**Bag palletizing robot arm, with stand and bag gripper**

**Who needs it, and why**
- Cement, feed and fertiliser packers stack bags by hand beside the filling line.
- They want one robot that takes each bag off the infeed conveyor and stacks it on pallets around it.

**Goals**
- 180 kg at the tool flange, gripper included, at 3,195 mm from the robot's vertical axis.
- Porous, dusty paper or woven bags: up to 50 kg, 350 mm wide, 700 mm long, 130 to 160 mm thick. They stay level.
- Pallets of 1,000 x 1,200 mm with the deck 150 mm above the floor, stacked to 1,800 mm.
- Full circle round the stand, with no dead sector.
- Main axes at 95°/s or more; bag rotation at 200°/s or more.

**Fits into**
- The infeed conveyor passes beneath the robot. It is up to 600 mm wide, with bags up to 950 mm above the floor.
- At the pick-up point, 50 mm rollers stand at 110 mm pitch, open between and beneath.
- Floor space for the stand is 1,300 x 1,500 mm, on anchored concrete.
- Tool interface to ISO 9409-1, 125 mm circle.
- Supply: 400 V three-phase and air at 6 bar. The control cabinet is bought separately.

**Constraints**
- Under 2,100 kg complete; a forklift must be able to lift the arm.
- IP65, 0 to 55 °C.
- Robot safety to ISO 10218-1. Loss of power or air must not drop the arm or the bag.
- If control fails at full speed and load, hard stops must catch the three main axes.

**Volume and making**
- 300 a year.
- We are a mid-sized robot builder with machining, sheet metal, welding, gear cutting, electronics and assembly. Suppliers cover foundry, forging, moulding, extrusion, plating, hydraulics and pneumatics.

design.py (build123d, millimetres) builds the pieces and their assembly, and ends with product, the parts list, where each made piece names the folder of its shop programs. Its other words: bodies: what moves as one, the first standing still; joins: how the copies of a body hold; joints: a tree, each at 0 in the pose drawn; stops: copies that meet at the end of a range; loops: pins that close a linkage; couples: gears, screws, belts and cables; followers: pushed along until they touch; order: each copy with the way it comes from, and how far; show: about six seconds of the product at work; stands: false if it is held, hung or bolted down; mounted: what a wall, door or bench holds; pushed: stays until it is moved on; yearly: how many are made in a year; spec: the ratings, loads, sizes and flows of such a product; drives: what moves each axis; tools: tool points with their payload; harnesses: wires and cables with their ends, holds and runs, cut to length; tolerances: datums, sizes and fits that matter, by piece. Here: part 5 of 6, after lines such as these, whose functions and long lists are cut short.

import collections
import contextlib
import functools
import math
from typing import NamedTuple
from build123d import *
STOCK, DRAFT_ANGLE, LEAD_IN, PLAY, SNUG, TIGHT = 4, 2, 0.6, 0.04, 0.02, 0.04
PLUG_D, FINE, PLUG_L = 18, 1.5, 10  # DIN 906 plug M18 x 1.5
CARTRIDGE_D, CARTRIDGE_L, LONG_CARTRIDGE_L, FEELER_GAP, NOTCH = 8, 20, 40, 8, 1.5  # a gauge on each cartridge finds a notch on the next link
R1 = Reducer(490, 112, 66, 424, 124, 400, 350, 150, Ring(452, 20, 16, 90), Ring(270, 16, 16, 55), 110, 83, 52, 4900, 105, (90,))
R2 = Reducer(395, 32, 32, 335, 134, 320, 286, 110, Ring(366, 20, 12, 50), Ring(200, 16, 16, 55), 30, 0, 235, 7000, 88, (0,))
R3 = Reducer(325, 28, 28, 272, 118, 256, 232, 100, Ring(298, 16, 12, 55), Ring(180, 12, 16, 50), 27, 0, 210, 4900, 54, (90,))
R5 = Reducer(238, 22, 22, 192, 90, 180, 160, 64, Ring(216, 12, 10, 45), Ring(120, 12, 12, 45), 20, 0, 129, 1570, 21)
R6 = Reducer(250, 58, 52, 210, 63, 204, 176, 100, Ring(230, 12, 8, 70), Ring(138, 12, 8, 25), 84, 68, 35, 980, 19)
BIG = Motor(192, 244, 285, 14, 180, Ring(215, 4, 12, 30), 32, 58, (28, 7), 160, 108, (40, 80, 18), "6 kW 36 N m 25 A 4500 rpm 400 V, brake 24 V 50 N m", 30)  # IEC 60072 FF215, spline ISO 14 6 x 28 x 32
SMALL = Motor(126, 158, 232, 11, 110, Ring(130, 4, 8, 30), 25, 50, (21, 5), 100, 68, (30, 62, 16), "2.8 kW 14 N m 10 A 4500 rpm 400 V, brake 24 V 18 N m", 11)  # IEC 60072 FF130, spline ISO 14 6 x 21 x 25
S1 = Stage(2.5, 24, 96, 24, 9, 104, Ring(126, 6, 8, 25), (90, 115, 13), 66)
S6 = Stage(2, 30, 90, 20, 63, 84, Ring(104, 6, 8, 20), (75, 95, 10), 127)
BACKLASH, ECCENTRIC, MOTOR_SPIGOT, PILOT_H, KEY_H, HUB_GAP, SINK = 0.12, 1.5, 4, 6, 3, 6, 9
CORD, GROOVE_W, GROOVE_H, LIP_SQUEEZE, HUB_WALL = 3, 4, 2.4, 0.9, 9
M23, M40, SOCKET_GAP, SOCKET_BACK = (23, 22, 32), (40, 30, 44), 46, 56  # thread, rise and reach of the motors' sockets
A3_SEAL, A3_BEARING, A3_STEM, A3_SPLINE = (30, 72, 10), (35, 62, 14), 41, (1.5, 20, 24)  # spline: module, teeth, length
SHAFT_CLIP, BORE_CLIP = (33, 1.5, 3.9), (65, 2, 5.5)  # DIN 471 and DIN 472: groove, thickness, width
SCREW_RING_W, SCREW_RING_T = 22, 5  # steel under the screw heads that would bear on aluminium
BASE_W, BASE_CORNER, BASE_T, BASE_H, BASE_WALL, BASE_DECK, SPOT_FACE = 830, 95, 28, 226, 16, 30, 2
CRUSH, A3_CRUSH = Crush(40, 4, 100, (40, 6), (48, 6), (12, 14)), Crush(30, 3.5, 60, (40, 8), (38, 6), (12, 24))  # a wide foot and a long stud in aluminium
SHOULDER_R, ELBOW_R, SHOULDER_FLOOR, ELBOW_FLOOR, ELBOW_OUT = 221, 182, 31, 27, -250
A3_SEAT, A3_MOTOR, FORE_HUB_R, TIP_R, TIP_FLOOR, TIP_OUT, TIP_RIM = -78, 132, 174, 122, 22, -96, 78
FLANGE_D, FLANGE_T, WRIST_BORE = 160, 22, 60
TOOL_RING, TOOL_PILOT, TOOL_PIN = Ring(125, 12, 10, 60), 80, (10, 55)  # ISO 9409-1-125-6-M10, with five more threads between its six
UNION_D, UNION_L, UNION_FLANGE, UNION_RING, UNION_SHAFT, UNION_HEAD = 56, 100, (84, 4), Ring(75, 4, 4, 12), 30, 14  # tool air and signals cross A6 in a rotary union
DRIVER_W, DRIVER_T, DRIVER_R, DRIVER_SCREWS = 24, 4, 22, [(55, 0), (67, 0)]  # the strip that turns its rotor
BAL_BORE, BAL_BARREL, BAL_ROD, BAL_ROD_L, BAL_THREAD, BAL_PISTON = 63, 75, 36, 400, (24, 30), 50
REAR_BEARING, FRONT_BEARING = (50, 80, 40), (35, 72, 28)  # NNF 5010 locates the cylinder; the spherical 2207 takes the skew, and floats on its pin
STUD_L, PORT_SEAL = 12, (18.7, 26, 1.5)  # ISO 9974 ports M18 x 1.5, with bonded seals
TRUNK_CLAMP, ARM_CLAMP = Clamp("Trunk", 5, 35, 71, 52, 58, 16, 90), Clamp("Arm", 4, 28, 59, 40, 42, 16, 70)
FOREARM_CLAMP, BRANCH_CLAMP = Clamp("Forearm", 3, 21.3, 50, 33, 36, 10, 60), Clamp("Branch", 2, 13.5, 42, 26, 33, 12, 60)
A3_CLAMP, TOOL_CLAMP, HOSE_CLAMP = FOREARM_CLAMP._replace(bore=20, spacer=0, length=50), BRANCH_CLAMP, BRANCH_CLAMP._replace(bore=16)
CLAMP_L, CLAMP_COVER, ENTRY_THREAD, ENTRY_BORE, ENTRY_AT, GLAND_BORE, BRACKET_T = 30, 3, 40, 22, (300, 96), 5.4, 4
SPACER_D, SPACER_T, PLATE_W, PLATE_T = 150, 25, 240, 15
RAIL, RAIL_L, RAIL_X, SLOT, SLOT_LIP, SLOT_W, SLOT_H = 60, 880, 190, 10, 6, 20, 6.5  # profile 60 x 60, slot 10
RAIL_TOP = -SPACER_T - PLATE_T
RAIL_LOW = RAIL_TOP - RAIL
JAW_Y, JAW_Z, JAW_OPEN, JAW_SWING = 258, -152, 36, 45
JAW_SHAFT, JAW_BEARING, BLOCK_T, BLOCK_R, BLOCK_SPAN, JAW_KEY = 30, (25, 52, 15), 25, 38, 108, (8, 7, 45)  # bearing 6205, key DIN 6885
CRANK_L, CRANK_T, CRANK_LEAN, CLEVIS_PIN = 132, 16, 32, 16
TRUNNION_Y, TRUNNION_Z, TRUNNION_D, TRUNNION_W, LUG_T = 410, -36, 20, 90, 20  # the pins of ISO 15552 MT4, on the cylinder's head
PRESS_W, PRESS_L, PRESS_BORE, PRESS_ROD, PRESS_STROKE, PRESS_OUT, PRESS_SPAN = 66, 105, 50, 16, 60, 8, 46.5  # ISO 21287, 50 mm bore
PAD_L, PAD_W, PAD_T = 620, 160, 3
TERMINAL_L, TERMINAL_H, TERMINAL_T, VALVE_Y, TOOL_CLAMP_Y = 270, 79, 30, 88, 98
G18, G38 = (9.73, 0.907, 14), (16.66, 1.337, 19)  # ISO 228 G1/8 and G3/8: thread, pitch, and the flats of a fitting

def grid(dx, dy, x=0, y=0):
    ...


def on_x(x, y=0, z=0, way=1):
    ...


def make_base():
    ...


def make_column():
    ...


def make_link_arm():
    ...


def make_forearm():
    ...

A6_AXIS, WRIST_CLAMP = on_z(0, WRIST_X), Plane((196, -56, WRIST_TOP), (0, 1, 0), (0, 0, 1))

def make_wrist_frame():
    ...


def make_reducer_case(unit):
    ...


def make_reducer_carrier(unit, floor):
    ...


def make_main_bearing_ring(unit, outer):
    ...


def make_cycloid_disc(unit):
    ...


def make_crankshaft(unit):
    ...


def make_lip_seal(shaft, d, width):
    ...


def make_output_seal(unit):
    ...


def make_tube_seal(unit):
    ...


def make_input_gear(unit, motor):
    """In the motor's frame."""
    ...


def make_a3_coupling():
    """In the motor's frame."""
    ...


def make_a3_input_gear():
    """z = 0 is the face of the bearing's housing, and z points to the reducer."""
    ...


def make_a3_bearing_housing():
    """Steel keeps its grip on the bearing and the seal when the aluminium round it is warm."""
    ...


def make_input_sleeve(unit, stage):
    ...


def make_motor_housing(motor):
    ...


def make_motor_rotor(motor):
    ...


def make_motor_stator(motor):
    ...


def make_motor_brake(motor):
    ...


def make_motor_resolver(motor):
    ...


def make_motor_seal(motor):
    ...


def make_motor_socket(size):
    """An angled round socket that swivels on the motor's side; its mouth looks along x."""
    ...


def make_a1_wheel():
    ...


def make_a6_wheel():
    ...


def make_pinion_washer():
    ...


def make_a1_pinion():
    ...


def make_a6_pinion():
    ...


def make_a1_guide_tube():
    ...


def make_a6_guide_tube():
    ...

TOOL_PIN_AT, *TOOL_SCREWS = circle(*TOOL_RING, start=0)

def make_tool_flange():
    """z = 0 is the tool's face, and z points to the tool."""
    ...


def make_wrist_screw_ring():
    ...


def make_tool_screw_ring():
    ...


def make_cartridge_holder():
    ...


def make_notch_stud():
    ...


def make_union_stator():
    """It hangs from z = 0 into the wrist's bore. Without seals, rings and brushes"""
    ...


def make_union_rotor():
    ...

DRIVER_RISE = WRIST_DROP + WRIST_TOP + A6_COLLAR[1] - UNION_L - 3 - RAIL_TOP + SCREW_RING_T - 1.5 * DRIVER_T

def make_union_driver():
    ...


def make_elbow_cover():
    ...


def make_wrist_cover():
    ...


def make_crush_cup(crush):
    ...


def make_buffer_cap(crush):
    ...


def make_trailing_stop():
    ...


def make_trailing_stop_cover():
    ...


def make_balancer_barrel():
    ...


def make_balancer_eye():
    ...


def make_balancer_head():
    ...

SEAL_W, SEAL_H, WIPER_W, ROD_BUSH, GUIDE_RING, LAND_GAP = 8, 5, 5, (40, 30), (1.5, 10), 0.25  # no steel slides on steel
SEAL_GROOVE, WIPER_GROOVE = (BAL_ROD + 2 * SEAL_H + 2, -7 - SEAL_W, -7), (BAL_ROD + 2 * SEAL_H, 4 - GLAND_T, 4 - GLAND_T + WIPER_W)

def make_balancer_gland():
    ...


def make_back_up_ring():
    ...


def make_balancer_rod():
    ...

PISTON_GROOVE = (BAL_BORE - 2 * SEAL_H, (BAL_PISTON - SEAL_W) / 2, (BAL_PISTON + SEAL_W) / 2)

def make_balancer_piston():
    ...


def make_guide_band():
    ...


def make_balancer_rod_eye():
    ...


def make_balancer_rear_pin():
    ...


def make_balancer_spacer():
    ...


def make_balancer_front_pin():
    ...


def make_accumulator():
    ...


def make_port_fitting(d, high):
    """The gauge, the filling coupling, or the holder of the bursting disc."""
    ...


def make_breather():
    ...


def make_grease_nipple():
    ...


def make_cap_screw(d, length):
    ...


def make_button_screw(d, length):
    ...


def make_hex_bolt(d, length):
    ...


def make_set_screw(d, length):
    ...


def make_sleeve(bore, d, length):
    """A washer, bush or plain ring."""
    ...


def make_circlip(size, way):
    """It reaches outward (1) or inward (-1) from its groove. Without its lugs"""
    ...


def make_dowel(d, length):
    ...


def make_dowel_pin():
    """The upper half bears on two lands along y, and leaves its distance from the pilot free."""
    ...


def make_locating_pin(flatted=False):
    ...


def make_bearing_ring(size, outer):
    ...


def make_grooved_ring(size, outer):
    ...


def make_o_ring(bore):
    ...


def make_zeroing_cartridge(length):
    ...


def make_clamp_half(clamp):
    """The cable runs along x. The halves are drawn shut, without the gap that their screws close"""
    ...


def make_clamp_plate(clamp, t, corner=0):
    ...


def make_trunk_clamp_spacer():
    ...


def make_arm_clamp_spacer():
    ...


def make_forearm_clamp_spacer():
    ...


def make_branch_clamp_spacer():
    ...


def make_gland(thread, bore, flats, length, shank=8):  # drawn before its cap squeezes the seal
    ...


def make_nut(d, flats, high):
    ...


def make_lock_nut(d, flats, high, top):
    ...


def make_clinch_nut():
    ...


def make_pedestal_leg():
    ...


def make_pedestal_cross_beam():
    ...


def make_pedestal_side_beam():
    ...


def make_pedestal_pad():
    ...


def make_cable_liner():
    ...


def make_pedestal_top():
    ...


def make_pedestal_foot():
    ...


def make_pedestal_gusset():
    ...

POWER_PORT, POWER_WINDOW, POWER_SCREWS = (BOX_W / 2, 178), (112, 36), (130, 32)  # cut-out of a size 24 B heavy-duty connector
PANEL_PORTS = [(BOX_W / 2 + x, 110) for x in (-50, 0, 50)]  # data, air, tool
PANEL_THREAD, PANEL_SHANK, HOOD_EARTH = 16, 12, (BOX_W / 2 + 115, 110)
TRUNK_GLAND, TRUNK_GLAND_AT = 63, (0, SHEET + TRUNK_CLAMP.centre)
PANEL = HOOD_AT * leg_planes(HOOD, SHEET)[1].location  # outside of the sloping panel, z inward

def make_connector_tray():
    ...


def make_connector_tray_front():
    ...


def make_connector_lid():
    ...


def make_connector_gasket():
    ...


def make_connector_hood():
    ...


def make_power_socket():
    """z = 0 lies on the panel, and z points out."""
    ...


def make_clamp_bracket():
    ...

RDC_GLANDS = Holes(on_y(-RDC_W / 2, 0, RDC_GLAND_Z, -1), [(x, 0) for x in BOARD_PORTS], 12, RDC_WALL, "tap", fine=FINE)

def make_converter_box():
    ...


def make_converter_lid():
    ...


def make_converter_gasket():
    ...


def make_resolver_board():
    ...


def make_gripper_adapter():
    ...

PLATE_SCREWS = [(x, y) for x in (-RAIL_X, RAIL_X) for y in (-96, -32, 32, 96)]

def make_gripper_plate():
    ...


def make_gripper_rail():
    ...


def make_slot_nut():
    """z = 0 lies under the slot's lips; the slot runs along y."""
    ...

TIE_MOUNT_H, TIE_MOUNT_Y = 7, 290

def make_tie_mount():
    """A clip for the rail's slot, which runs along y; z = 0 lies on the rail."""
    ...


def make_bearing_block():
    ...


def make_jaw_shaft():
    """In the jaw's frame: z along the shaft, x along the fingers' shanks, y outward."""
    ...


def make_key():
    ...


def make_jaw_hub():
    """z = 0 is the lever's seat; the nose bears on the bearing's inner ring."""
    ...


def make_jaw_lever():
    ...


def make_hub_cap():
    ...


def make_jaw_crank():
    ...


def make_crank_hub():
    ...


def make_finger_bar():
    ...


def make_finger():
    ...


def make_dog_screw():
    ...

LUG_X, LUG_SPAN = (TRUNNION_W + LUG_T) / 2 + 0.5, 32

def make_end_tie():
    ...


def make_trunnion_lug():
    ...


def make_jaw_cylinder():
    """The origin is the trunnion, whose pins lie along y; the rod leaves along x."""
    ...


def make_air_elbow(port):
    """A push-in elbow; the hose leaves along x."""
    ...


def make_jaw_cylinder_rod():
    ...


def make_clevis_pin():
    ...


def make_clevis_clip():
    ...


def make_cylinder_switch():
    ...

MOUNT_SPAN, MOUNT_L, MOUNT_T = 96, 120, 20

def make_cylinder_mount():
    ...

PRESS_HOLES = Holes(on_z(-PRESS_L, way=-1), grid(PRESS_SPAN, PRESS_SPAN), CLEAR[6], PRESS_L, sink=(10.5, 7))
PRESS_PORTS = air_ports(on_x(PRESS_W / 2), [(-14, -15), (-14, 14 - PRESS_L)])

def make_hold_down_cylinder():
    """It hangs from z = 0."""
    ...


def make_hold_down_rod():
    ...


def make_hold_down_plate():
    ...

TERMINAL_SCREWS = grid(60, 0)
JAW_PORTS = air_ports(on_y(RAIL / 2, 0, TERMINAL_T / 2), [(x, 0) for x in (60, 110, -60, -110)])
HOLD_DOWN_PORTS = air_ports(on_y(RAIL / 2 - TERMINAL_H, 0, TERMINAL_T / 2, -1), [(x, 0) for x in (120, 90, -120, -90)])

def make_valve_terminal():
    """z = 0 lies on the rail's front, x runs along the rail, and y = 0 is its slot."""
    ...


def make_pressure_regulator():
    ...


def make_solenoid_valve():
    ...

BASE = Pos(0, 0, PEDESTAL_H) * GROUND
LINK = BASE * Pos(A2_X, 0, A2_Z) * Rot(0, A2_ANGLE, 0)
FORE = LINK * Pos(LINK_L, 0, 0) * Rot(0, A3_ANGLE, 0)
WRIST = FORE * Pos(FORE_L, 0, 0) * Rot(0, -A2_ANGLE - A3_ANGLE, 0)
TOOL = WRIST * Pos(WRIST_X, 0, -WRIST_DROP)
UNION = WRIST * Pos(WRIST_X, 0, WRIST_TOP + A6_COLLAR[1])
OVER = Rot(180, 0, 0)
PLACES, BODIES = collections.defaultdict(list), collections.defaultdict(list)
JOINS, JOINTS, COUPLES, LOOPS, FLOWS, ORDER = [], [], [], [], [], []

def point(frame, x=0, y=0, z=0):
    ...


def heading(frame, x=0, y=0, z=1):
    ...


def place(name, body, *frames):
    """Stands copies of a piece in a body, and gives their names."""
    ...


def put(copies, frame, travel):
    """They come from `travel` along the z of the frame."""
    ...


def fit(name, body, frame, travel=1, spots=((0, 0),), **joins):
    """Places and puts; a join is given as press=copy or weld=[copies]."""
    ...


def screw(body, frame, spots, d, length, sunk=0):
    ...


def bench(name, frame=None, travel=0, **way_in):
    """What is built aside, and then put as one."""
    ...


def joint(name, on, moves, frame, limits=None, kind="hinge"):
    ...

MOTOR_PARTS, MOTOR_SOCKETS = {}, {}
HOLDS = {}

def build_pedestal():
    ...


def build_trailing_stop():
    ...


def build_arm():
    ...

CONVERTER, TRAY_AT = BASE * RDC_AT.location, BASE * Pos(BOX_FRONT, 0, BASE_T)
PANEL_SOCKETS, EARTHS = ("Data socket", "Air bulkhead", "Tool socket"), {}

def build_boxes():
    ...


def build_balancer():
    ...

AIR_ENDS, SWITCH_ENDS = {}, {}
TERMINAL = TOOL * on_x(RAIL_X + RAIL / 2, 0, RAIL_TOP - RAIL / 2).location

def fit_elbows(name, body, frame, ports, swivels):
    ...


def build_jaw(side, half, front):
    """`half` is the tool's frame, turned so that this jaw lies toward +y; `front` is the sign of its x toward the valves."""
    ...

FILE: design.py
def build_gripper():
    halves = [TOOL, TOOL * Rot(0, 0, 180)]
    fit("Tool pin", "gripper", TOOL * Pos(*TOOL_PIN_AT, FLANGE_T - 1 - TOOL_PIN[1]), -FLANGE_T, press="Tool flange-1")  # m6 in H7, and shut in by the gripper plate
    fit("Gripper adapter", "gripper", TOOL, -SPACER_T - 15)
    fit("Gripper plate", "gripper", TOOL * Pos(0, 0, RAIL_TOP), -10)
    fit("Tool screw ring", "gripper", TOOL * Pos(0, 0, RAIL_TOP) * OVER, 10)
    screw("gripper", TOOL * Pos(0, 0, RAIL_TOP - SCREW_RING_T) * OVER, TOOL_SCREWS, TOOL_RING.thread, TOOL_RING.length)
    driver = TOOL * Pos(0, 0, RAIL_TOP - SCREW_RING_T - DRIVER_T)
    fit("Union driver", "gripper", driver, -DRIVER_RISE - 20)
    screw("gripper", driver * OVER, DRIVER_SCREWS, 4, 8)
    below = [y for span, middle in ((MOUNT_SPAN, 0), *[(span, way * y) for span, y in ((BLOCK_SPAN, JAW_Y), (LUG_SPAN, TRUNNION_Y)) for way in (1, -1)]) for _, y in grid(0, span, 0, middle)]
    for name, half in zip(("front rail", "rear rail"), halves):
        centre = half * Pos(RAIL_X, 0, RAIL_TOP - RAIL / 2)
        slots = {0: sorted({y for _, y in PLATE_SCREWS}), 180: below, 90: [y for y, _ in TERMINAL_SCREWS if half is TOOL]}
        with bench(name, half, -10):
            rail = fit("Gripper rail", "gripper", centre * Rot(90, 0, 0))
            put(place("Slot nut", "gripper", *[centre * Rot(0, face, 0) * Pos(0, y, RAIL / 2 - SLOT_LIP) for face, ys in slots.items() for y in ys]), centre * Rot(90, 0, 0), RAIL_L)
            for way in (1, -1) if half is TOOL else ():
                mount, = put(place("Tie mount", "gripper", centre * Rot(0, 90, 0) * Pos(0, way * TIE_MOUNT_Y, RAIL / 2)), centre * Rot(90, 0, 0), way * (TIE_MOUNT_Y - RAIL_L / 2 - 10))
                JOINS.append([mount, rail, "clamp"])
    screw("gripper", TOOL * Pos(0, 0, -SPACER_T), PLATE_SCREWS, 8, 25)
    for side, half, front in zip(("left", "right"), halves, (1, -1)):
        mount = half * Pos(RAIL_X, 0, RAIL_LOW - MOUNT_T) * Rot(0, 0, 90)
        with bench(f"hold-down cylinder {front}", half, -10):
            MOTOR_PARTS["hold-down"] = put([*place("Hold-down cylinder", "gripper", mount), *place("Hold-down rod", "hold-down", mount)], half, 1)
            fit("Cylinder mount", "gripper", mount, 10)
            screw("gripper", mount * PRESS_HOLES.at.offset(-PRESS_HOLES.sink[1]).location, PRESS_HOLES.spots, 6, 110)
        screw("gripper", mount * OVER, grid(MOUNT_SPAN, 0), 8, 30)
        fit_elbows(f"{side} hold-down", "gripper", mount, PRESS_PORTS, [90 + 90 * front] * 2)
        build_jaw(side, half, front)
    put([*place("Valve terminal", "gripper", TERMINAL), *place("Solenoid valve", "gripper", *[TERMINAL * Pos(x, RAIL / 2 - TERMINAL_H / 2, TERMINAL_T) for x in (-VALVE_Y, VALVE_Y)]),
         *place("Pressure regulator", "gripper", TERMINAL * Pos(0, RAIL / 2 - TERMINAL_H / 2, TERMINAL_T))], TERMINAL, 10)
    screw("gripper", TERMINAL * Pos(0, 0, PLATE_T), TERMINAL_SCREWS, 8, 25)
    fit_elbows("jaw valve", "gripper", TERMINAL, JAW_PORTS, (-25, 10, 205, 170))
    fit_elbows("hold-down valve", "gripper", TERMINAL, HOLD_DOWN_PORTS, (90, 90, -90, -90))


def build_hold_down():
    pad = TOOL * Pos(0, 0, RAIL_LOW - MOUNT_T - PRESS_L - PRESS_OUT - PAD_T)
    fit("Hold-down plate", "hold-down", pad, -10)
    fit("Button screw M10x16", "hold-down", pad * OVER, 18, grid(2 * RAIL_X, 0))
    joint("hold-down", "gripper", "hold-down", pad * Pos(-RAIL_X, 0) * OVER, (0, PRESS_STROKE), "slide")


build_pedestal()
build_trailing_stop()
build_arm()
build_gripper()
build_boxes()
build_hold_down()
build_balancer()


# ---------------------------------------------------------------- wiring
# The cabinet (rectifier, five servo drives, safety board) is left out: its cables end at the base's panel.
# Its two-channel stop circuit takes the torque off the drives and drops the brakes.
#   3 x 400 V from each drive, by the power socket. To A1, A2 and A3 (4 x 6 + 2 x 0.75, M40 plugs): 18 A r.m.s. with all axes at work,
#     25 A at stall for one alone, 60 A for a second. To A5 and A6 (4 x 1.5 + 2 x 0.5, M23 plugs): 7.5, 10 and 25 A
#   24 V from the brake outputs: 1.2 A to each arm motor, 0.8 A to each wrist motor, on two cores of the same cables
#   24 V, 0.15 A to the resolver board by the data socket (8 x 0.14), with its RS-422 link; the board makes 5 V and 3.3 V,
#     and reaches each motor's resolver and temperature sensor by a cable of its own (8 x 0.14).
#     The supply has a latched Micro-Fit plug and the resolvers JST XH, so that 24 V fits no resolver port
#   24 V, 0.3 A from the tool outputs to the valve terminal by the tool socket (8 x 0.14); it feeds both cylinder switches
#   Air at 6 bar by the bulkhead and an 8 mm hose to the valve terminal; its regulator is locked at 1 bar for the hold-down,
#     which at full pressure would force the jaws open
#   The tool's cable and hose end on the rotary union in the wrist, so that nothing is twisted by A6.
#     The trunk crosses A1 as a loop in a smooth, greased sheath, on the liner under the base
#   Earth: 16 mm2 from the cabinet to the base's M8 screw, 6 mm2 to the power socket's earth module, and 4 mm2 to the hood and the link arm;
#     column, forearm and wrist are earthed through their motors' cables and bare flanges. The cabinet fuses every supply

RESOLVER_PORTS = {"A1": "J1", "A2": "J2", "A3": "J3", "A5": "J4", "A6": "J5"}
TRUNK_WAY = [(-250, -25, 70), (-150, -170, 55), (30, -260, 45), (210, -150, 45), (190, 25, 55), (50, 40, 120), (0, 0, 240)]
DATA_NETS = ("+24V", "+24V", "GND", "GND", "TX_P", "TX_N", "RX_P", "RX_N")
TOOL_NETS = ("TOOL_24V", "TOOL_0V", "JAWS_OPEN", "JAWS_SHUT", "PLATE_UP", "PLATE_DOWN", "ARE_OPEN", "ARE_SHUT")
CORE_COLOURS = ("white", "brown", "green", "yellow", "grey", "pink", "blue", "red")  # DIN 47100


def resolver_nets(axis):
    return "EXC_P", "EXC_N", f"SIN_{axis}", "VMID", f"COS_{axis}", "VMID", f"TEMP_{axis}", "GND"


def cable_end(copy, by, frame, **words):
    """The cable leaves along the z of the frame."""
    return {"on": copy, "by": by, "at": point(frame), "out": heading(frame), "row": heading(frame, 1, 0, 0), **words}


def earth_end(name):
    copy, frame = EARTHS[name]
    return {"on": copy, "by": "ring M5", "at": point(frame), "out": heading(frame, 1, 0, 0), "row": heading(frame)}


def earth_wire(start, end, mm2=4):
    return ["PE", start, end, f"{mm2} mm2 green-yellow flex"]


def breakout(frame, at, along):
    return {"at": point(frame, *at), "along": heading(frame, *Vector(along).normalized())}


def led(frame, *places):
    return [point(frame, *p) for p in places]


def sleeved(*via):
    return {"via": list(via), "cover": "braid"}


def signal_cable(start, end, nets):
    return {"kind": "8x0.14 screened torsion robot cable, twisted pairs", "d": GLAND_BORE, "from": start, "to": end,
            "cores": [[net, str(pin), str(pin), colour, 0.3] for pin, (net, colour) in enumerate(zip(nets, CORE_COLOURS), 1)]}


# Pins of the power socket. Each motor has a module: U, V and W on its 40 A contacts 1 to 3, the brake on its 10 A contacts 4 and 5.
# Every PE core ends on the earth module, whose sixth terminal is wired to the base
MODULES, MODULE_PITCH = "ABCDE", 17
POWER_PINS = {**{f"{module}{pin}": (MODULE_PITCH * (k - 2.5) + x, y) for k, module in enumerate(MODULES) for pin, (x, y) in enumerate(((-4, -10), (-4, 0), (-4, 10), (4, -5), (4, 5)), 1)},
              **{f"PE{pin}": (MODULE_PITCH * 2.5 + x, y) for pin, (x, y) in enumerate(((x, y) for x in (-4, 4) for y in (-10, 0, 10)), 1)}}


def motor_cable(k, axis):
    size, pair, d, amps, brake = ("4x6+2x0.75", 0.75, 14, 18, 1.2) if k < 3 else ("4x1.5+2x0.5", 0.5, 8.8, 7.5, 0.8)
    cores = (("U", "1", "black", amps), ("V", "2", "brown", amps), ("W", "6", "grey", amps), ("BRAKE+", "4", f"white {pair} mm2", brake), ("BRAKE-", "5", f"blue {pair} mm2", brake))
    return {"kind": f"{size} screened torsion robot cable 600 V", "d": d, "from": "power", "to": f"{axis} power",
            "cores": [*[[f"{axis}_{net}", f"{MODULES[k]}{pin}", *rest] for pin, (net, *rest) in enumerate(cores, 1)], ["PE", f"PE{k + 1}", "3", "green-yellow", 0]]}


def hose(start, end):
    return {"kind": "PU hose 8x5.5 blue", "d": 8, "from": start, "to": end}


def arm_harness():
    panel, union = TRAY_AT * PANEL, UNION * Pos(0, 0, UNION_FLANGE[1])
    data, air, tool = (panel * Pos(*spot, PANEL_SHANK) for spot in PANEL_PORTS)
    power = panel * Pos(*POWER_PORT, 12)
    ends = {"power": cable_end("Power socket-1", "screw", power, pins={pin: point(power, *spot) for pin, spot in POWER_PINS.items()}),
            **{end: cable_end(copy, "M12 8", at, keyed="one has pins, the other sockets") for end, copy, at in (("data", "Data socket-1", data), ("tool socket", "Tool socket-1", tool))},
            "air": cable_end("Air bulkhead-1", "fitting", air), "base earth": earth_end("base right"), "link earth": earth_end("link arm"), "socket earth": earth_end("socket"),
            "union": cable_end("Rotary union stator-1", "M12 8", union * Pos(0, -12), fitted_in_place=True), "union air": cable_end("Rotary union stator-1", "fitting", union * Pos(0, 14))}
    holds = {**{name: hold for name, hold in HOLDS.items() if name not in ("tool", "hoses")},
             "panel": breakout(BASE, (-445, 0, 75), (1, 0, 0)), "motors": breakout(BASE, (0, 0, 495), (0, 0, 1)),
             "window": breakout(BASE, (-8, -205, 535), (-0.2, -0.7, -0.7)), "converter": breakout(BASE, (-140, -185, 466), (1, 0, 0)),
             "A3": breakout(FORE, (140, 172, 150), (-0.1, 0.55, -0.85)), "hand": breakout(WRIST, (196, -12, -28), (0, 1, 0)),
             "wrist": {**HOLDS["wrist"], "at": point(WRIST * WRIST_CLAMP.location, -7, 0, FOREARM_CLAMP.centre)}}
    runs = [["power", 175, "panel"], ["data", 150, "panel"], ["air", 180, "panel"], ["tool socket", 150, "panel"], sleeved("panel", 45, "base"), ["base", 46, "trunk gland"],
            ["base earth", 200, *led(BASE, (-470, -58, 42), (-510, -32, 58), (-485, -5, 72)), "panel"], ["socket earth", 260, "power"],
            ["shoulder", 190, *led(LINK, (125, -305, 25), (115, -298, 60), (70, -285, 60)), "link earth"],
            {"via": ["trunk gland", 1620, *led(BASE, *TRUNK_WAY), "A1"], "cover": "sleeve"},
            sleeved("A1", 47, "motors"),
            ["motors", 575, *led(BASE, (45, -10, 620), (108, -20, 760), (45, -23, 862)), "A1 power"],
            ["motors", 430, *led(BASE, (25, 12, 620), (50, 23, 740), (10, 23, 790)), "A1 resolver"],
            ["motors", 375, *led(BASE, (40, -5, 615), (140, -12, 660)), "A2 power"],
            ["motors", 395, *led(BASE, (45, 20, 630), (170, 25, 695)), "A2 resolver"],
            sleeved("motors", 280, *led(BASE, (0, -50, 575), (0, -130, 580)), "window"),
            sleeved("window", 185, *led(BASE, (-55, -225, 478)), "converter"),
            sleeved("window", 255, *led(BASE, (-25, -262, 462), (20, -288, 408)), "column"),
            sleeved("column", 600, *led(BASE, (270, -298, 392), (372, -303, 460), (352, -303, 610)), "shoulder"),
            sleeved("shoulder", 1100, *led(LINK, (200, -285, 0), (500, -230, 0), (820, -222, 0), (960, -262, 0)), "elbow"),
            sleeved("elbow", 700, *led(LINK, (1270, -335, -15), (1370, -385, -160), (1345, -270, -305)), "entry"),
            sleeved("elbow", 730, *led(LINK, (1290, -305, 10), (1470, -300, -80), (1520, -180, -190)), "back"),
            sleeved("back", 222, *led(FORE, (136, 100, 208)), "A3"), ["A3", 97, "A3 power"], ["A3", 175, "A3 resolver"],
            sleeved("entry", 895, *led(FORE, (325, 15, 90), (430, 50, 60), (720, -15, 0), (890, -85, 0)), "forearm"),
            sleeved("forearm", 453, *led(WRIST, (0, -150, 25), (130, -165, -22)), "wrist"), sleeved("wrist", 51, "hand"),
            ["hand", 200, "A6 power"], ["hand", 155, "A6 resolver"],
            ["hand", 400, *led(WRIST, (165, 70, 10), (140, 170, 90), (125, 235, 85)), "A5 power"],
            ["hand", 370, *led(WRIST, (160, 70, 20), (135, 165, 105), (95, 220, 90)), "A5 resolver"],
            ["hand", 250, *led(WRIST, (200, 25, 10), (225, 5, 75)), "union"], ["hand", 195, *led(WRIST, (205, 25, -5), (245, 22, 30)), "union air"]]
    cables = [signal_cable("data", "J6", DATA_NETS), signal_cable("tool socket", "union", TOOL_NETS), hose("air", "union air")]
    for k, (axis, header) in enumerate(RESOLVER_PORTS.items()):
        for (copy, at, (size, rise, reach)), use, pins in zip(MOTOR_SOCKETS[axis], ("power", "resolver"), (6, 12)):
            ends[f"{axis} {use}"] = cable_end(copy, f"M{size} {pins}", at * on_x(reach, 0, rise).location, keyed="by pin count and the length of its lead", fitted_in_place=k > 2)
        cables += [motor_cable(k, axis), signal_cable(header, f"{axis} resolver", resolver_nets(axis))]
    for k, (spot, length) in enumerate(zip(RDC_GLANDS.spots, (235, 210, 180, 140, 115, 86)), 1):
        gland = CONVERTER * RDC_GLANDS.at.location * Pos(*spot)
        ends[f"J{k}"] = {"board": "Resolver board-1", "ref": f"J{k}", "keyed": "each stands behind its own gland", "fitted_in_place": True}
        holds[f"gland {k}"] = {"by": f"Cable gland-{k}", "at": point(gland, z=4), "along": heading(gland)}
        runs.append(["converter", length, f"gland {k}", 55 if f"J{k}" in RESOLVER_PORTS.values() else 49, f"J{k}"])
    return {"name": "Arm", "after": EARTHS["link arm"][0], "ends": ends, "holds": holds, "runs": runs, "cables": cables, "wires": [earth_wire("base earth.1", "link earth.1"), earth_wire("power.PE6", "socket earth.1", 6)]}


def gripper_harness():
    """From the rotary union's rotor down the bore to the valves; all of it turns with the gripper."""
    rotor, behind_valves = UNION * Pos(-4, 0, -UNION_L - UNION_HEAD) * OVER, TERMINAL * Pos(0, RAIL / 2 - TERMINAL_H + 9) * OVER
    ends = {"union": cable_end("Rotary union rotor-1", "lead", rotor * Pos(-6, 0)), "union air": cable_end("Rotary union rotor-1", "fitting", rotor * Pos(6, 0), after="Rotary union rotor-1"),
            "valves": cable_end("Valve terminal-1", "M12 8", behind_valves * Pos(122, 0)), "valve air": cable_end("Valve terminal-1", "fitting", behind_valves * Pos(100, 0))}
    return {"name": "Gripper", "after": EARTHS["link arm"][0], "ends": ends, "holds": {"tool": HOLDS["tool"], "bore": breakout(TOOL, (-4, 0, 30), (0, 0, -1))},
            "runs": [["union", 63, "bore"], ["union air", 63, "bore"], sleeved("bore", 180, *led(TOOL, (-3, 10, -45)), "tool"), ["tool", 215, "valves"], ["tool", 260, "valve air"]],
            "cables": [signal_cable("union", "valves", TOOL_NETS), hose("union air", "valve air")]}


def rear_hold_down_lines():
    """Both hoses are clamped up to the gripper plate, away from the hold-down plate."""
    ends = {"valve down": ("hold-down valve", 3), "valve up": ("hold-down valve", 2), "down": ("right hold-down", 0), "up": ("right hold-down", 1)}
    return {"name": "Rear hold-down", "after": AIR_ENDS["hold-down valve", 3]["on"], "ends": {name: AIR_ENDS[port] for name, port in ends.items()},
            "holds": {"clamp": HOLDS["hoses"], **{name: breakout(TOOL, (x, -TOOL_CLAMP_Y, RAIL_TOP - HOSE_CLAMP.centre), (1, 0, 0)) for name, x in (("front", 30), ("rear", -22))}},
            "runs": [["valve down", 205, "front"], ["valve up", 210, "front"], sleeved("front", 30, "clamp", 22, "rear"), ["rear", 195, "down"], ["rear", 240, "up"]],
            "cables": [hose("valve down", "down"), hose("valve up", "up")]}


def air_line(name, valve, cylinder, length):
    return {"name": name, "after": AIR_ENDS["hold-down valve", 3]["on"], "ends": {"valve": AIR_ENDS[valve], "cylinder": AIR_ENDS[cylinder]},
            "runs": [["valve", length, "cylinder"]], "cables": [hose("valve", "cylinder")]}


def switch_lead(side, way, mount):
    plug = TERMINAL * on_x(way * TERMINAL_L / 2, 12, TERMINAL_T / 2, way).location
    cores = (("TOOL_24V", "brown"), (f"{side.upper()}_OPEN", "white"), ("TOOL_0V", "blue"), (f"{side.upper()}_SHUT", "black"))
    return {"name": f"Switch lead, {side}", "ends": {"switch": SWITCH_ENDS[side], "terminal": cable_end("Valve terminal-1", "M8 4", plug)},
            "holds": {"tie": {"tie": mount, **breakout(TERMINAL, (way * TIE_MOUNT_Y, 0, TIE_MOUNT_H + 2.3), (1, 0, 0))}},
            "runs": [["switch", 425, *led(TOOL, (200, way * 505, -48), (255, way * 410, -62)), "tie", 130, "terminal"]],
            "cables": [{"kind": "4x0.25 robot cable", "d": 4.4, "from": "switch", "to": "terminal",
                        "cores": [[net, str(pin), str(pin), colour, 0.05] for pin, (net, colour) in enumerate(cores, 1)]}]}


HARNESSES = [arm_harness(), gripper_harness(), switch_lead("left", 1, "Tie mount-1"), switch_lead("right", -1, "Tie mount-2"),
             {"name": "Hood earth", "after": EARTHS["link arm"][0], "ends": {"base": earth_end("base left"), "hood": earth_end("hood")},
              "runs": [["base", 360, "hood"]], "wires": [earth_wire("base.1", "hood.1")]},
             air_line("Left jaw, shut", ("jaw valve", 1), ("left jaw", 0), 400), air_line("Left jaw, open", ("jaw valve", 0), ("left jaw", 1), 600),
             air_line("Right jaw, shut", ("jaw valve", 3), ("right jaw", 0), 400), air_line("Right jaw, open", ("jaw valve", 2), ("right jaw", 1), 600),
             air_line("Front hold-down, down", ("hold-down valve", 0), ("left hold-down", 0), 142), air_line("Front hold-down, up", ("hold-down valve", 1), ("left hold-down", 1), 160),
             rear_hold_down_lines()]


if __name__ == "__main__":
    assembly = Compound(children=[
        *[at * make_pedestal_foot() for at in PLACES["Pedestal foot"]],  # Pedestal foot
        *[at * make_pedestal_leg() for at in PLACES["Pedestal leg"]],  # Pedestal leg
        *[at * make_pedestal_cross_beam() for at in PLACES["Pedestal cross beam"]],  # Pedestal cross beam
        *[at * make_pedestal_gusset() for at in PLACES["Pedestal gusset"]],  # Pedestal gusset
        *[at * make_pedestal_side_beam() for at in PLACES["Pedestal side beam"]],  # Pedestal side beam
        PLACES["Pedestal top"][0] * make_pedestal_top(),  # Pedestal top-1
        *[at * make_pedestal_pad() for at in PLACES["Pedestal pad"]],  # Pedestal pad
        PLACES["Round locating pin"][0] * make_locating_pin(),  # Round locating pin-1
        PLACES["Flatted locating pin"][0] * make_locating_pin(flatted=True),  # Flatted locating pin-1
        PLACES["Cable liner"][0] * make_cable_liner(),  # Cable liner-1
        PLACES["Base"][0] * make_base(),  # Base-1
        *[at * make_sleeve(25, 44, 4) for at in PLACES["Washer M24"]],  # Washer M24
        *[at * make_hex_bolt(24, 70) for at in PLACES["Bolt M24x70"]],  # Bolt M24x70
        *[at * make_crush_cup(CRUSH) for at in PLACES["Crush cup"]],  # Crush cup
        *[at * make_buffer_cap(CRUSH) for at in PLACES["Buffer cap"]],  # Buffer cap
        PLACES["Trailing stop"][0] * make_trailing_stop(),  # Trailing stop-1
        PLACES["Trailing stop cover"][0] * make_trailing_stop_cover(),  # Trailing stop cover-1
        *[at * make_dowel_pin() for at in PLACES["Dowel pin"]],  # Dowel pin
        PLACES["Column"][0] * make_column(),  # Column-1
        PLACES["A1 reducer case"][0] * make_reducer_case(R1),  # A1 reducer case-1
        PLACES["A1 reducer carrier"][0] * make_reducer_carrier(R1, BASE_DECK),  # A1 reducer carrier-1
        *[at * make_main_bearing_ring(R1, True) for at in PLACES["A1 main bearing outer ring"]],  # A1 main bearing outer ring
        *[at * make_main_bearing_ring(R1, False) for at in PLACES["A1 main bearing inner ring"]],  # A1 main bearing inner ring
        *[at * make_cycloid_disc(R1) for at in PLACES["A1 cycloid disc"]],  # A1 cycloid disc
        *[at * make_crankshaft(R1) for at in PLACES["A1 crankshaft"]],  # A1 crankshaft
        PLACES["A1 output seal"][0] * make_output_seal(R1),  # A1 output seal-1
        PLACES["A1 input gear"][0] * make_input_sleeve(R1, S1),  # A1 input gear-1
        PLACES["O-ring 400"][0] * make_o_ring(400),  # O-ring 400-1
        *[at * make_set_screw(PLUG_D, PLUG_L) for at in PLACES["Oil plug"]],  # Oil plug
        PLACES["A1 tube seal"][0] * make_tube_seal(R1),  # A1 tube seal-1
        PLACES["A1 wheel"][0] * make_a1_wheel(),  # A1 wheel-1
        *[at * make_cap_screw(8, 25) for at in PLACES["Screw M8x25"]],  # Screw M8x25
        PLACES["A1 wheel bearing outer ring"][0] * make_grooved_ring(S1.bearing, True),  # A1 wheel bearing outer ring-1
        PLACES["A1 wheel bearing inner ring"][0] * make_grooved_ring(S1.bearing, False),  # A1 wheel bearing inner ring-1
        *[at * make_cap_screw(16, 90) for at in PLACES["Screw M16x90"]],  # Screw M16x90
        PLACES["A1 guide tube"][0] * make_a1_guide_tube(),  # A1 guide tube-1
        *[at * make_cap_screw(16, 55) for at in PLACES["Screw M16x55"]],  # Screw M16x55
        *[at * make_zeroing_cartridge(CARTRIDGE_L) for at in PLACES["Zeroing cartridge"]],  # Zeroing cartridge
        *[at * make_motor_housing(BIG) for at in PLACES["Arm motor housing"]],  # Arm motor housing
        *[at * make_motor_rotor(BIG) for at in PLACES["Arm motor rotor"]],  # Arm motor rotor
        *[at * make_motor_socket(M40) for at in PLACES["Arm motor power socket"]],  # Arm motor power socket
        *[at * make_motor_socket(M23) for at in PLACES["Arm motor socket"]],  # Arm motor socket
        *[at * make_motor_stator(BIG) for at in PLACES["Arm motor stator"]],  # Arm motor stator
        *[at * make_motor_brake(BIG) for at in PLACES["Arm motor brake"]],  # Arm motor brake
        *[at * make_motor_resolver(BIG) for at in PLACES["Arm motor resolver"]],  # Arm motor resolver
        *[at * make_motor_seal(BIG) for at in PLACES["Arm motor seal"]],  # Arm motor seal
        *[at * make_bearing_ring(BIG.bearing, True) for at in PLACES["Arm motor bearing outer ring"]],  # Arm motor bearing outer ring
        *[at * make_bearing_ring(BIG.bearing, False) for at in PLACES["Arm motor bearing inner ring"]],  # Arm motor bearing inner ring
        *[at * make_o_ring(180) for at in PLACES["O-ring 180"]],  # O-ring 180
        PLACES["A1 pinion"][0] * make_a1_pinion(),  # A1 pinion-1
        *[at * make_pinion_washer() for at in PLACES["Pinion washer"]],  # Pinion washer
        PLACES["Button screw M8x20"][0] * make_button_screw(8, 20),  # Button screw M8x20-1
        *[at * make_cap_screw(12, 30) for at in PLACES["Screw M12x30"]],  # Screw M12x30
        PLACES["A2 reducer case"][0] * make_reducer_case(R2),  # A2 reducer case-1
        PLACES["A2 reducer carrier"][0] * make_reducer_carrier(R2, SHOULDER_FLOOR),  # A2 reducer carrier-1
        *[at * make_main_bearing_ring(R2, True) for at in PLACES["A2 main bearing outer ring"]],  # A2 main bearing outer ring
        *[at * make_main_bearing_ring(R2, False) for at in PLACES["A2 main bearing inner ring"]],  # A2 main bearing inner ring
        *[at * make_cycloid_disc(R2) for at in PLACES["A2 cycloid disc"]],  # A2 cycloid disc
        *[at * make_crankshaft(R2) for at in PLACES["A2 crankshaft"]],  # A2 crankshaft
        PLACES["A2 output seal"][0] * make_output_seal(R2),  # A2 output seal-1
        PLACES["O-ring 320"][0] * make_o_ring(320),  # O-ring 320-1
        *[at * make_cap_screw(12, 50) for at in PLACES["Screw M12x50"]],  # Screw M12x50
        PLACES["Link arm"][0] * make_link_arm(),  # Link arm-1
        PLACES["A2 input gear"][0] * make_input_gear(R2, BIG),  # A2 input gear-1
        PLACES["Screw M8x40"][0] * make_cap_screw(8, 40),  # Screw M8x40-1
        PLACES["Forearm"][0] * make_forearm(),  # Forearm-1
        *[at * make_crush_cup(A3_CRUSH) for at in PLACES["A3 crush cup"]],  # A3 crush cup
        *[at * make_buffer_cap(A3_CRUSH) for at in PLACES["A3 buffer cap"]],  # A3 buffer cap
        PLACES["A3 input bearing outer ring"][0] * make_grooved_ring(A3_BEARING, True),  # A3 input bearing outer ring-1
        PLACES["A3 input bearing inner ring"][0] * make_grooved_ring(A3_BEARING, False),  # A3 input bearing inner ring-1
        PLACES["A3 input seal"][0] * make_lip_seal(*A3_SEAL),  # A3 input seal-1

        PLACES["A3 bearing housing"][0] * make_a3_bearing_housing(),  # A3 bearing housing-1
        PLACES["O-ring 79"][0] * make_o_ring(79),  # O-ring 79-1
        PLACES["Bore circlip"][0] * make_circlip(BORE_CLIP, -1),  # Bore circlip-1
        PLACES["Shaft circlip"][0] * make_circlip(SHAFT_CLIP, 1),  # Shaft circlip-1
        PLACES["A3 reducer case"][0] * make_reducer_case(R3),  # A3 reducer case-1
        PLACES["A3 reducer carrier"][0] * make_reducer_carrier(R3, ELBOW_FLOOR),  # A3 reducer carrier-1
        *[at * make_main_bearing_ring(R3, True) for at in PLACES["A3 main bearing outer ring"]],  # A3 main bearing outer ring
        *[at * make_main_bearing_ring(R3, False) for at in PLACES["A3 main bearing inner ring"]],  # A3 main bearing inner ring
        *[at * make_cycloid_disc(R3) for at in PLACES["A3 cycloid disc"]],  # A3 cycloid disc
        *[at * make_crankshaft(R3) for at in PLACES["A3 crankshaft"]],  # A3 crankshaft
        PLACES["A3 output seal"][0] * make_output_seal(R3),  # A3 output seal-1
        PLACES["O-ring 256"][0] * make_o_ring(256),  # O-ring 256-1
        *[at * make_cap_screw(12, 55) for at in PLACES["Screw M12x55"]],  # Screw M12x55
        PLACES["Notch stud"][0] * make_notch_stud(),  # Notch stud-1
        PLACES["Conduit gland"][0] * make_gland(ENTRY_THREAD, ENTRY_BORE, 44, 30, 14),  # Conduit gland-1
        *[at * make_cap_screw(16, 50) for at in PLACES["Screw M16x50"]],  # Screw M16x50
        PLACES["Elbow cover"][0] * make_elbow_cover(),  # Elbow cover-1
        *[at * make_cap_screw(5, 12) for at in PLACES["Screw M5x12"]],  # Screw M5x12
        PLACES["A3 input gear"][0] * make_a3_input_gear(),  # A3 input gear-1
        PLACES["A3 coupling"][0] * make_a3_coupling(),  # A3 coupling-1
        *[at * make_cap_screw(12, 40) for at in PLACES["Screw M12x40"]],  # Screw M12x40
        PLACES["Wrist frame"][0] * make_wrist_frame(),  # Wrist frame-1
        PLACES["A5 reducer case"][0] * make_reducer_case(R5),  # A5 reducer case-1
        PLACES["A5 reducer carrier"][0] * make_reducer_carrier(R5, TIP_FLOOR + SCREW_RING_T),  # A5 reducer carrier-1
        *[at * make_main_bearing_ring(R5, True) for at in PLACES["A5 main bearing outer ring"]],  # A5 main bearing outer ring
        *[at * make_main_bearing_ring(R5, False) for at in PLACES["A5 main bearing inner ring"]],  # A5 main bearing inner ring
        *[at * make_cycloid_disc(R5) for at in PLACES["A5 cycloid disc"]],  # A5 cycloid disc
        *[at * make_crankshaft(R5) for at in PLACES["A5 crankshaft"]],  # A5 crankshaft
        PLACES["A5 output seal"][0] * make_output_seal(R5),  # A5 output seal-1
        *[at * make_cap_screw(10, 45) for at in PLACES["Screw M10x45"]],  # Screw M10x45
        PLACES["A6 reducer case"][0] * make_reducer_case(R6),  # A6 reducer case-1
        PLACES["A6 reducer carrier"][0] * make_reducer_carrier(R6, FLANGE_T - SINK),  # A6 reducer carrier-1
        *[at * make_main_bearing_ring(R6, True) for at in PLACES["A6 main bearing outer ring"]],  # A6 main bearing outer ring
        *[at * make_main_bearing_ring(R6, False) for at in PLACES["A6 main bearing inner ring"]],  # A6 main bearing inner ring
        *[at * make_cycloid_disc(R6) for at in PLACES["A6 cycloid disc"]],  # A6 cycloid disc
        *[at * make_crankshaft(R6) for at in PLACES["A6 crankshaft"]],  # A6 crankshaft
        PLACES["A6 output seal"][0] * make_output_seal(R6),  # A6 output seal-1
        PLACES["A6 input gear"][0] * make_input_sleeve(R6, S6),  # A6 input gear-1
        PLACES["O-ring 204"][0] * make_o_ring(204),  # O-ring 204-1
        PLACES["A6 tube seal"][0] * make_tube_seal(R6),  # A6 tube seal-1
        PLACES["A6 wheel"][0] * make_a6_wheel(),  # A6 wheel-1
        *[at * make_cap_screw(8, 20) for at in PLACES["Screw M8x20"]],  # Screw M8x20
        PLACES["A6 wheel bearing outer ring"][0] * make_grooved_ring(S6.bearing, True),  # A6 wheel bearing outer ring-1
        PLACES["A6 wheel bearing inner ring"][0] * make_grooved_ring(S6.bearing, False),  # A6 wheel bearing inner ring-1
        *[at * make_cap_screw(8, 70) for at in PLACES["Screw M8x70"]],  # Screw M8x70
        PLACES["A6 guide tube"][0] * make_a6_guide_tube(),  # A6 guide tube-1
        PLACES["Rotary union stator"][0] * make_union_stator(),  # Rotary union stator-1
        PLACES["Rotary union rotor"][0] * make_union_rotor(),  # Rotary union rotor-1
        PLACES["Union driver"][0] * make_union_driver(),  # Union driver-1
        *[at * make_cap_screw(4, 8) for at in PLACES["Screw M4x8"]],  # Screw M4x8
        PLACES["Tool flange"][0] * make_tool_flange(),  # Tool flange-1
        PLACES["Cartridge holder"][0] * make_cartridge_holder(),  # Cartridge holder-1
        *[at * make_cap_screw(5, 16) for at in PLACES["Screw M5x16"]],  # Screw M5x16
        PLACES["Long zeroing cartridge"][0] * make_zeroing_cartridge(LONG_CARTRIDGE_L),  # Long zeroing cartridge-1
        PLACES["Wrist screw ring"][0] * make_wrist_screw_ring(),  # Wrist screw ring-1
        *[at * make_cap_screw(12, 45) for at in PLACES["Screw M12x45"]],  # Screw M12x45
        PLACES["Wrist cover"][0] * make_wrist_cover(),  # Wrist cover-1
        *[at * make_motor_housing(SMALL) for at in PLACES["Wrist motor housing"]],  # Wrist motor housing
        *[at * make_motor_rotor(SMALL) for at in PLACES["Wrist motor rotor"]],  # Wrist motor rotor
        *[at * make_motor_socket(M23) for at in PLACES["Wrist motor socket"]],  # Wrist motor socket
        *[at * make_motor_stator(SMALL) for at in PLACES["Wrist motor stator"]],  # Wrist motor stator
        *[at * make_motor_brake(SMALL) for at in PLACES["Wrist motor brake"]],  # Wrist motor brake
        *[at * make_motor_resolver(SMALL) for at in PLACES["Wrist motor resolver"]],  # Wrist motor resolver
        *[at * make_motor_seal(SMALL) for at in PLACES["Wrist motor seal"]],  # Wrist motor seal
        *[at * make_bearing_ring(SMALL.bearing, True) for at in PLACES["Wrist motor bearing outer ring"]],  # Wrist motor bearing outer ring
        *[at * make_bearing_ring(SMALL.bearing, False) for at in PLACES["Wrist motor bearing inner ring"]],  # Wrist motor bearing inner ring
        *[at * make_o_ring(110) for at in PLACES["O-ring 110"]],  # O-ring 110
        PLACES["A5 input gear"][0] * make_input_gear(R5, SMALL),  # A5 input gear-1
        *[at * make_cap_screw(8, 30) for at in PLACES["Screw M8x30"]],  # Screw M8x30
        PLACES["A6 pinion"][0] * make_a6_pinion(),  # A6 pinion-1
        PLACES["Button screw M8x35"][0] * make_button_screw(8, 35),  # Button screw M8x35-1
        PLACES["Tool pin"][0] * make_dowel(TOOL_PIN[0] + 0.012, TOOL_PIN[1]),  # Tool pin-1
        PLACES["Gripper adapter"][0] * make_gripper_adapter(),  # Gripper adapter-1
        PLACES["Gripper plate"][0] * make_gripper_plate(),  # Gripper plate-1
        PLACES["Tool screw ring"][0] * make_tool_screw_ring(),  # Tool screw ring-1
        *[at * make_cap_screw(10, 60) for at in PLACES["Screw M10x60"]],  # Screw M10x60
        *[at * make_gripper_rail() for at in PLACES["Gripper rail"]],  # Gripper rail
        *[at * make_slot_nut() for at in PLACES["Slot nut"]],  # Slot nut
        *[at * make_tie_mount() for at in PLACES["Tie mount"]],  # Tie mount
        *[at * make_hold_down_cylinder() for at in PLACES["Hold-down cylinder"]],  # Hold-down cylinder
        *[at * make_hold_down_rod() for at in PLACES["Hold-down rod"]],  # Hold-down rod
        *[at * make_cylinder_mount() for at in PLACES["Cylinder mount"]],  # Cylinder mount
        *[at * make_cap_screw(6, 110) for at in PLACES["Screw M6x110"]],  # Screw M6x110
        *[at * make_air_elbow(G18) for at in PLACES["Air elbow"]],  # Air elbow
        *[at * make_jaw_cylinder() for at in PLACES["Jaw cylinder"]],  # Jaw cylinder
        *[at * make_jaw_cylinder_rod() for at in PLACES["Jaw cylinder rod"]],  # Jaw cylinder rod
        *[at * make_cylinder_switch() for at in PLACES["Cylinder switch"]],  # Cylinder switch
        *[at * make_trunnion_lug() for at in PLACES["Trunnion lug"]],  # Trunnion lug
        *[at * make_sleeve(TRUNNION_D, TRUNNION_D + 3 + TIGHT, LUG_T) for at in PLACES["Trunnion bush"]],  # Trunnion bush
        *[at * make_end_tie() for at in PLACES["End tie"]],  # End tie
        *[at * make_air_elbow(G38) for at in PLACES["Large air elbow"]],  # Large air elbow
        *[at * make_jaw_shaft() for at in PLACES["Jaw shaft"]],  # Jaw shaft
        *[at * make_key() for at in PLACES["Key"]],  # Key
        *[at * make_crank_hub() for at in PLACES["Crank hub"]],  # Crank hub
        *[at * make_jaw_crank() for at in PLACES["Jaw crank"]],  # Jaw crank
        *[at * make_sleeve(CLEVIS_PIN + 0.06, CLEVIS_PIN + 2 + TIGHT, CRANK_T) for at in PLACES["Crank bush"]],  # Crank bush
        *[at * make_set_screw(6, 10) for at in PLACES["Set screw M6x10"]],  # Set screw M6x10
        *[at * make_bearing_block() for at in PLACES["Bearing block"]],  # Bearing block
        *[at * make_bearing_ring(JAW_BEARING, True) for at in PLACES["Jaw bearing outer ring"]],  # Jaw bearing outer ring
        *[at * make_bearing_ring(JAW_BEARING, False) for at in PLACES["Jaw bearing inner ring"]],  # Jaw bearing inner ring
        *[at * make_clevis_pin() for at in PLACES["Clevis pin"]],  # Clevis pin
        *[at * make_clevis_clip() for at in PLACES["Clevis clip"]],  # Clevis clip
        *[at * make_jaw_hub() for at in PLACES["Jaw hub"]],  # Jaw hub
        *[at * make_jaw_lever() for at in PLACES["Jaw lever"]],  # Jaw lever
        *[at * make_hub_cap() for at in PLACES["Hub cap"]],  # Hub cap
        *[at * make_cap_screw(6, 35) for at in PLACES["Screw M6x35"]],  # Screw M6x35
        *[at * make_finger_bar() for at in PLACES["Finger bar"]],  # Finger bar
        *[at * make_cap_screw(8, 50) for at in PLACES["Screw M8x50"]],  # Screw M8x50
        *[at * make_finger() for at in PLACES["Finger"]],  # Finger
        *[at * make_dog_screw() for at in PLACES["Dog screw"]],  # Dog screw
        *[at * make_set_screw(8, 10) for at in PLACES["Set screw M8x10"]],  # Set screw M8x10
        PLACES["Valve terminal"][0] * make_valve_terminal(),  # Valve terminal-1
        *[at * make_solenoid_valve() for at in PLACES["Solenoid valve"]],  # Solenoid valve
        PLACES["Pressure regulator"][0] * make_pressure_regulator(),  # Pressure regulator-1
        PLACES["Converter box"][0] * make_converter_box(),  # Converter box-1
        *[at * make_sleeve(6.7, 11, 1) for at in PLACES["Sealing washer"]],  # Sealing washer
        *[at * make_cap_screw(6, 16) for at in PLACES["Screw M6x16"]],  # Screw M6x16
        *[at * make_gland(12, GLAND_BORE, 15, 16) for at in PLACES["Cable gland"]],  # Cable gland
        PLACES["Resolver board"][0] * make_resolver_board(),  # Resolver board-1
        *[at * make_cap_screw(3, 8) for at in PLACES["Screw M3x8"]],  # Screw M3x8
        PLACES["Connector tray"][0] * make_connector_tray(),  # Connector tray-1
        PLACES["Connector hood"][0] * make_connector_hood(),  # Connector hood-1
        *[at * make_clinch_nut() for at in PLACES["Clinch nut"]],  # Clinch nut
        PLACES["Connector tray front"][0] * make_connector_tray_front(),  # Connector tray front-1
        PLACES["Trunk gland"][0] * make_gland(TRUNK_GLAND, TRUNK_CLAMP.bore, 68, 36, 12),  # Trunk gland-1
        PLACES["Power socket"][0] * make_power_socket(),  # Power socket-1
        *[at * make_cap_screw(4, 14) for at in PLACES["Screw M4x14"]],  # Screw M4x14
        *[at * make_cap_screw(5, 10) for at in PLACES["Screw M5x10"]],  # Screw M5x10
        PLACES["Data socket"][0] * make_gland(PANEL_THREAD, 9, 22, 18, PANEL_SHANK),  # Data socket-1
        PLACES["Air bulkhead"][0] * make_gland(PANEL_THREAD, 8, 19, 12, PANEL_SHANK),  # Air bulkhead-1
        PLACES["Tool socket"][0] * make_gland(PANEL_THREAD, 8, 20, 15, PANEL_SHANK),  # Tool socket-1
        PLACES["Trunk gland nut"][0] * make_nut(TRUNK_GLAND, 72, 7),  # Trunk gland nut-1
        *[at * make_lock_nut(4, 7, 3.2, 5) for at in PLACES["Lock nut M4"]],  # Lock nut M4
        PLACES["Lock nut M5"][0] * make_lock_nut(5, 8, 4.7, 6.2),  # Lock nut M5-1
        *[at * make_nut(PANEL_THREAD, 20, 4) for at in PLACES["Panel nut"]],  # Panel nut
        *[at * make_cap_screw(8, 16) for at in PLACES["Screw M8x16"]],  # Screw M8x16
        *[at * make_sleeve(5.3, 10, 1) for at in PLACES["Washer M5"]],  # Washer M5
        PLACES["Washer M8"][0] * make_sleeve(8.4, 16, 1.6),  # Washer M8-1
        PLACES["Clamp bracket"][0] * make_clamp_bracket(),  # Clamp bracket-1
        *[at * make_trunk_clamp_spacer() for at in PLACES["Trunk clamp spacer"]],  # Trunk clamp spacer
        *[at * make_clamp_half(TRUNK_CLAMP) for at in PLACES["Trunk clamp half"]],  # Trunk clamp half
        *[at * make_clamp_plate(TRUNK_CLAMP, CLAMP_COVER, 3) for at in PLACES["Trunk clamp cover"]],  # Trunk clamp cover
        *[at * make_cap_screw(6, 90) for at in PLACES["Screw M6x90"]],  # Screw M6x90
        *[at * make_lock_nut(6, 10, 5.2, 7) for at in PLACES["Lock nut M6"]],  # Lock nut M6
        *[at * make_arm_clamp_spacer() for at in PLACES["Arm clamp spacer"]],  # Arm clamp spacer
        *[at * make_clamp_half(ARM_CLAMP) for at in PLACES["Arm clamp half"]],  # Arm clamp half
        *[at * make_clamp_plate(ARM_CLAMP, CLAMP_COVER, 3) for at in PLACES["Arm clamp cover"]],  # Arm clamp cover
        *[at * make_cap_screw(6, 70) for at in PLACES["Screw M6x70"]],  # Screw M6x70
        *[at * make_clamp_half(A3_CLAMP) for at in PLACES["Branch clamp half"]],  # Branch clamp half
        *[at * make_clamp_plate(FOREARM_CLAMP, CLAMP_COVER, 3) for at in PLACES["Forearm clamp cover"]],  # Forearm clamp cover
        *[at * make_cap_screw(6, 50) for at in PLACES["Screw M6x50"]],  # Screw M6x50
        *[at * make_forearm_clamp_spacer() for at in PLACES["Forearm clamp spacer"]],  # Forearm clamp spacer
        *[at * make_clamp_half(FOREARM_CLAMP) for at in PLACES["Forearm clamp half"]],  # Forearm clamp half
        *[at * make_cap_screw(6, 60) for at in PLACES["Screw M6x60"]],  # Screw M6x60
        *[at * make_branch_clamp_spacer() for at in PLACES["Branch clamp spacer"]],  # Branch clamp spacer
        *[at * make_clamp_half(TOOL_CLAMP) for at in PLACES["Tool clamp half"]],  # Tool clamp half
        *[at * make_clamp_half(HOSE_CLAMP) for at in PLACES["Hose clamp half"]],  # Hose clamp half
        *[at * make_clamp_plate(BRANCH_CLAMP, CLAMP_COVER, 3) for at in PLACES["Branch clamp cover"]],  # Branch clamp cover
        PLACES["Connector gasket"][0] * make_connector_gasket(),  # Connector gasket-1
        PLACES["Connector lid"][0] * make_connector_lid(),  # Connector lid-1
        PLACES["Converter gasket"][0] * make_converter_gasket(),  # Converter gasket-1
        PLACES["Converter lid"][0] * make_converter_lid(),  # Converter lid-1
        *[at * make_cap_screw(4, 12) for at in PLACES["Screw M4x12"]],  # Screw M4x12
        PLACES["Hold-down plate"][0] * make_hold_down_plate(),  # Hold-down plate-1
        *[at * make_button_screw(10, 16) for at in PLACES["Button screw M10x16"]],  # Button screw M10x16
        PLACES["Balancer barrel"][0] * make_balancer_barrel(),  # Balancer barrel-1
        PLACES["Balancer head"][0] * make_balancer_head(),  # Balancer head-1
        PLACES["Balancer eye"][0] * make_balancer_eye(),  # Balancer eye-1
        PLACES["Rear bearing outer ring"][0] * make_grooved_ring(REAR_BEARING, True),  # Rear bearing outer ring-1
        PLACES["Rear bearing inner ring"][0] * make_grooved_ring(REAR_BEARING, False),  # Rear bearing inner ring-1
        PLACES["Balancer spacer"][0] * make_balancer_spacer(),  # Balancer spacer-1
        PLACES["Breather"][0] * make_breather(),  # Breather-1
        PLACES["Balancer rod"][0] * make_balancer_rod(),  # Balancer rod-1
        PLACES["Balancer piston"][0] * make_balancer_piston(),  # Balancer piston-1
        PLACES["Piston seal"][0] * make_sleeve(PISTON_GROOVE[0], BAL_BORE + 2 * LIP_SQUEEZE, SEAL_W),  # Piston seal-1
        *[at * make_guide_band() for at in PLACES["Guide band"]],  # Guide band
        PLACES["Balancer gland"][0] * make_balancer_gland(),  # Balancer gland-1
        PLACES["Rod seal"][0] * make_lip_seal(BAL_ROD, BAL_ROD + 2 * SEAL_H + 2, SEAL_W),  # Rod seal-1
        PLACES["Rod wiper"][0] * make_lip_seal(BAL_ROD, WIPER_GROOVE[0], WIPER_W),  # Rod wiper-1
        PLACES["Rod bush"][0] * make_sleeve(BAL_ROD + 0.06, ROD_BUSH[0] + TIGHT, ROD_BUSH[1]),  # Rod bush-1
        PLACES["Back-up ring"][0] * make_back_up_ring(),  # Back-up ring-1
        PLACES["O-ring 58"][0] * make_o_ring(58),  # O-ring 58-1
        *[at * make_cap_screw(10, 50) for at in PLACES["Screw M10x50"]],  # Screw M10x50
        PLACES["Balancer rod eye"][0] * make_balancer_rod_eye(),  # Balancer rod eye-1
        PLACES["Front bearing outer ring"][0] * make_grooved_ring(FRONT_BEARING, True),  # Front bearing outer ring-1
        PLACES["Front bearing inner ring"][0] * make_grooved_ring(FRONT_BEARING, False),  # Front bearing inner ring-1
        *[at * make_sleeve(*PORT_SEAL) for at in PLACES["Port seal"]],  # Port seal
        *[at * make_accumulator() for at in PLACES["Accumulator"]],  # Accumulator
        PLACES["Pressure gauge"][0] * make_port_fitting(50, 30),  # Pressure gauge-1
        PLACES["Charging coupling"][0] * make_port_fitting(20, 36),  # Charging coupling-1
        PLACES["Bursting disc"][0] * make_port_fitting(20, 16),  # Bursting disc-1
        *[at * make_grease_nipple() for at in PLACES["Grease nipple"]],  # Grease nipple
        PLACES["Balancer rear pin"][0] * make_balancer_rear_pin(),  # Balancer rear pin-1
        PLACES["Screw M10x40"][0] * make_cap_screw(10, 40),  # Screw M10x40-1
        PLACES["Balancer front pin"][0] * make_balancer_front_pin(),  # Balancer front pin-1
        *[at * make_cap_screw(6, 20) for at in PLACES["Screw M6x20"]],  # Screw M6x20
    ])


# ---------------------------------------------------------------- parts list

ORANGE, GREY, DARK, BLACK, BLUE = "#e0621c paint", "#8d9394 paint", "#4a4648 paint", "#1e1e22 paint", "#23479c paint"
IRON, CAST_ALLOY, STEEL, TEMPERED, C45, ALLOY = "ductile iron", "aluminium A356", "structural steel S355", "alloy steel 42CrMo4", "steel C45", "aluminium 6061-T6"


def tapped_holes(*features):
    return [{"male": False, "d": f.d, "pitch": f.pitch, "from": point(f.at.location, *spot), "to": point(f.at.location, *spot, -f.depth)} for f in features for spot in f.spots]


def thread(male, d, pitch, z0, z1):
    return [{"male": male, "d": d, "pitch": pitch, "from": [0, 0, z0], "to": [0, 0, z1]}]


def made(material, finish, *names, **words):
    return {name: {"folder": name.lower().replace(" ", "_").replace("-", "_"), "material": material, "finish": finish, **words} for name in names}


def bought(name, material, finish, grams, threads=None):
    return {"bought": name, "material": material, "finish": finish, "grams": round(grams, 1), **({"threads": threads} if threads else {})}


def bearing_pieces(prefix, kind, size, grams):
    return {f"{prefix} {part} ring": bought("{}, {} x {} x {}".format(kind, *size), "bearing steel 100Cr6", "steel", share * grams) for part, share in (("outer", 0.65), ("inner", 0.35))}
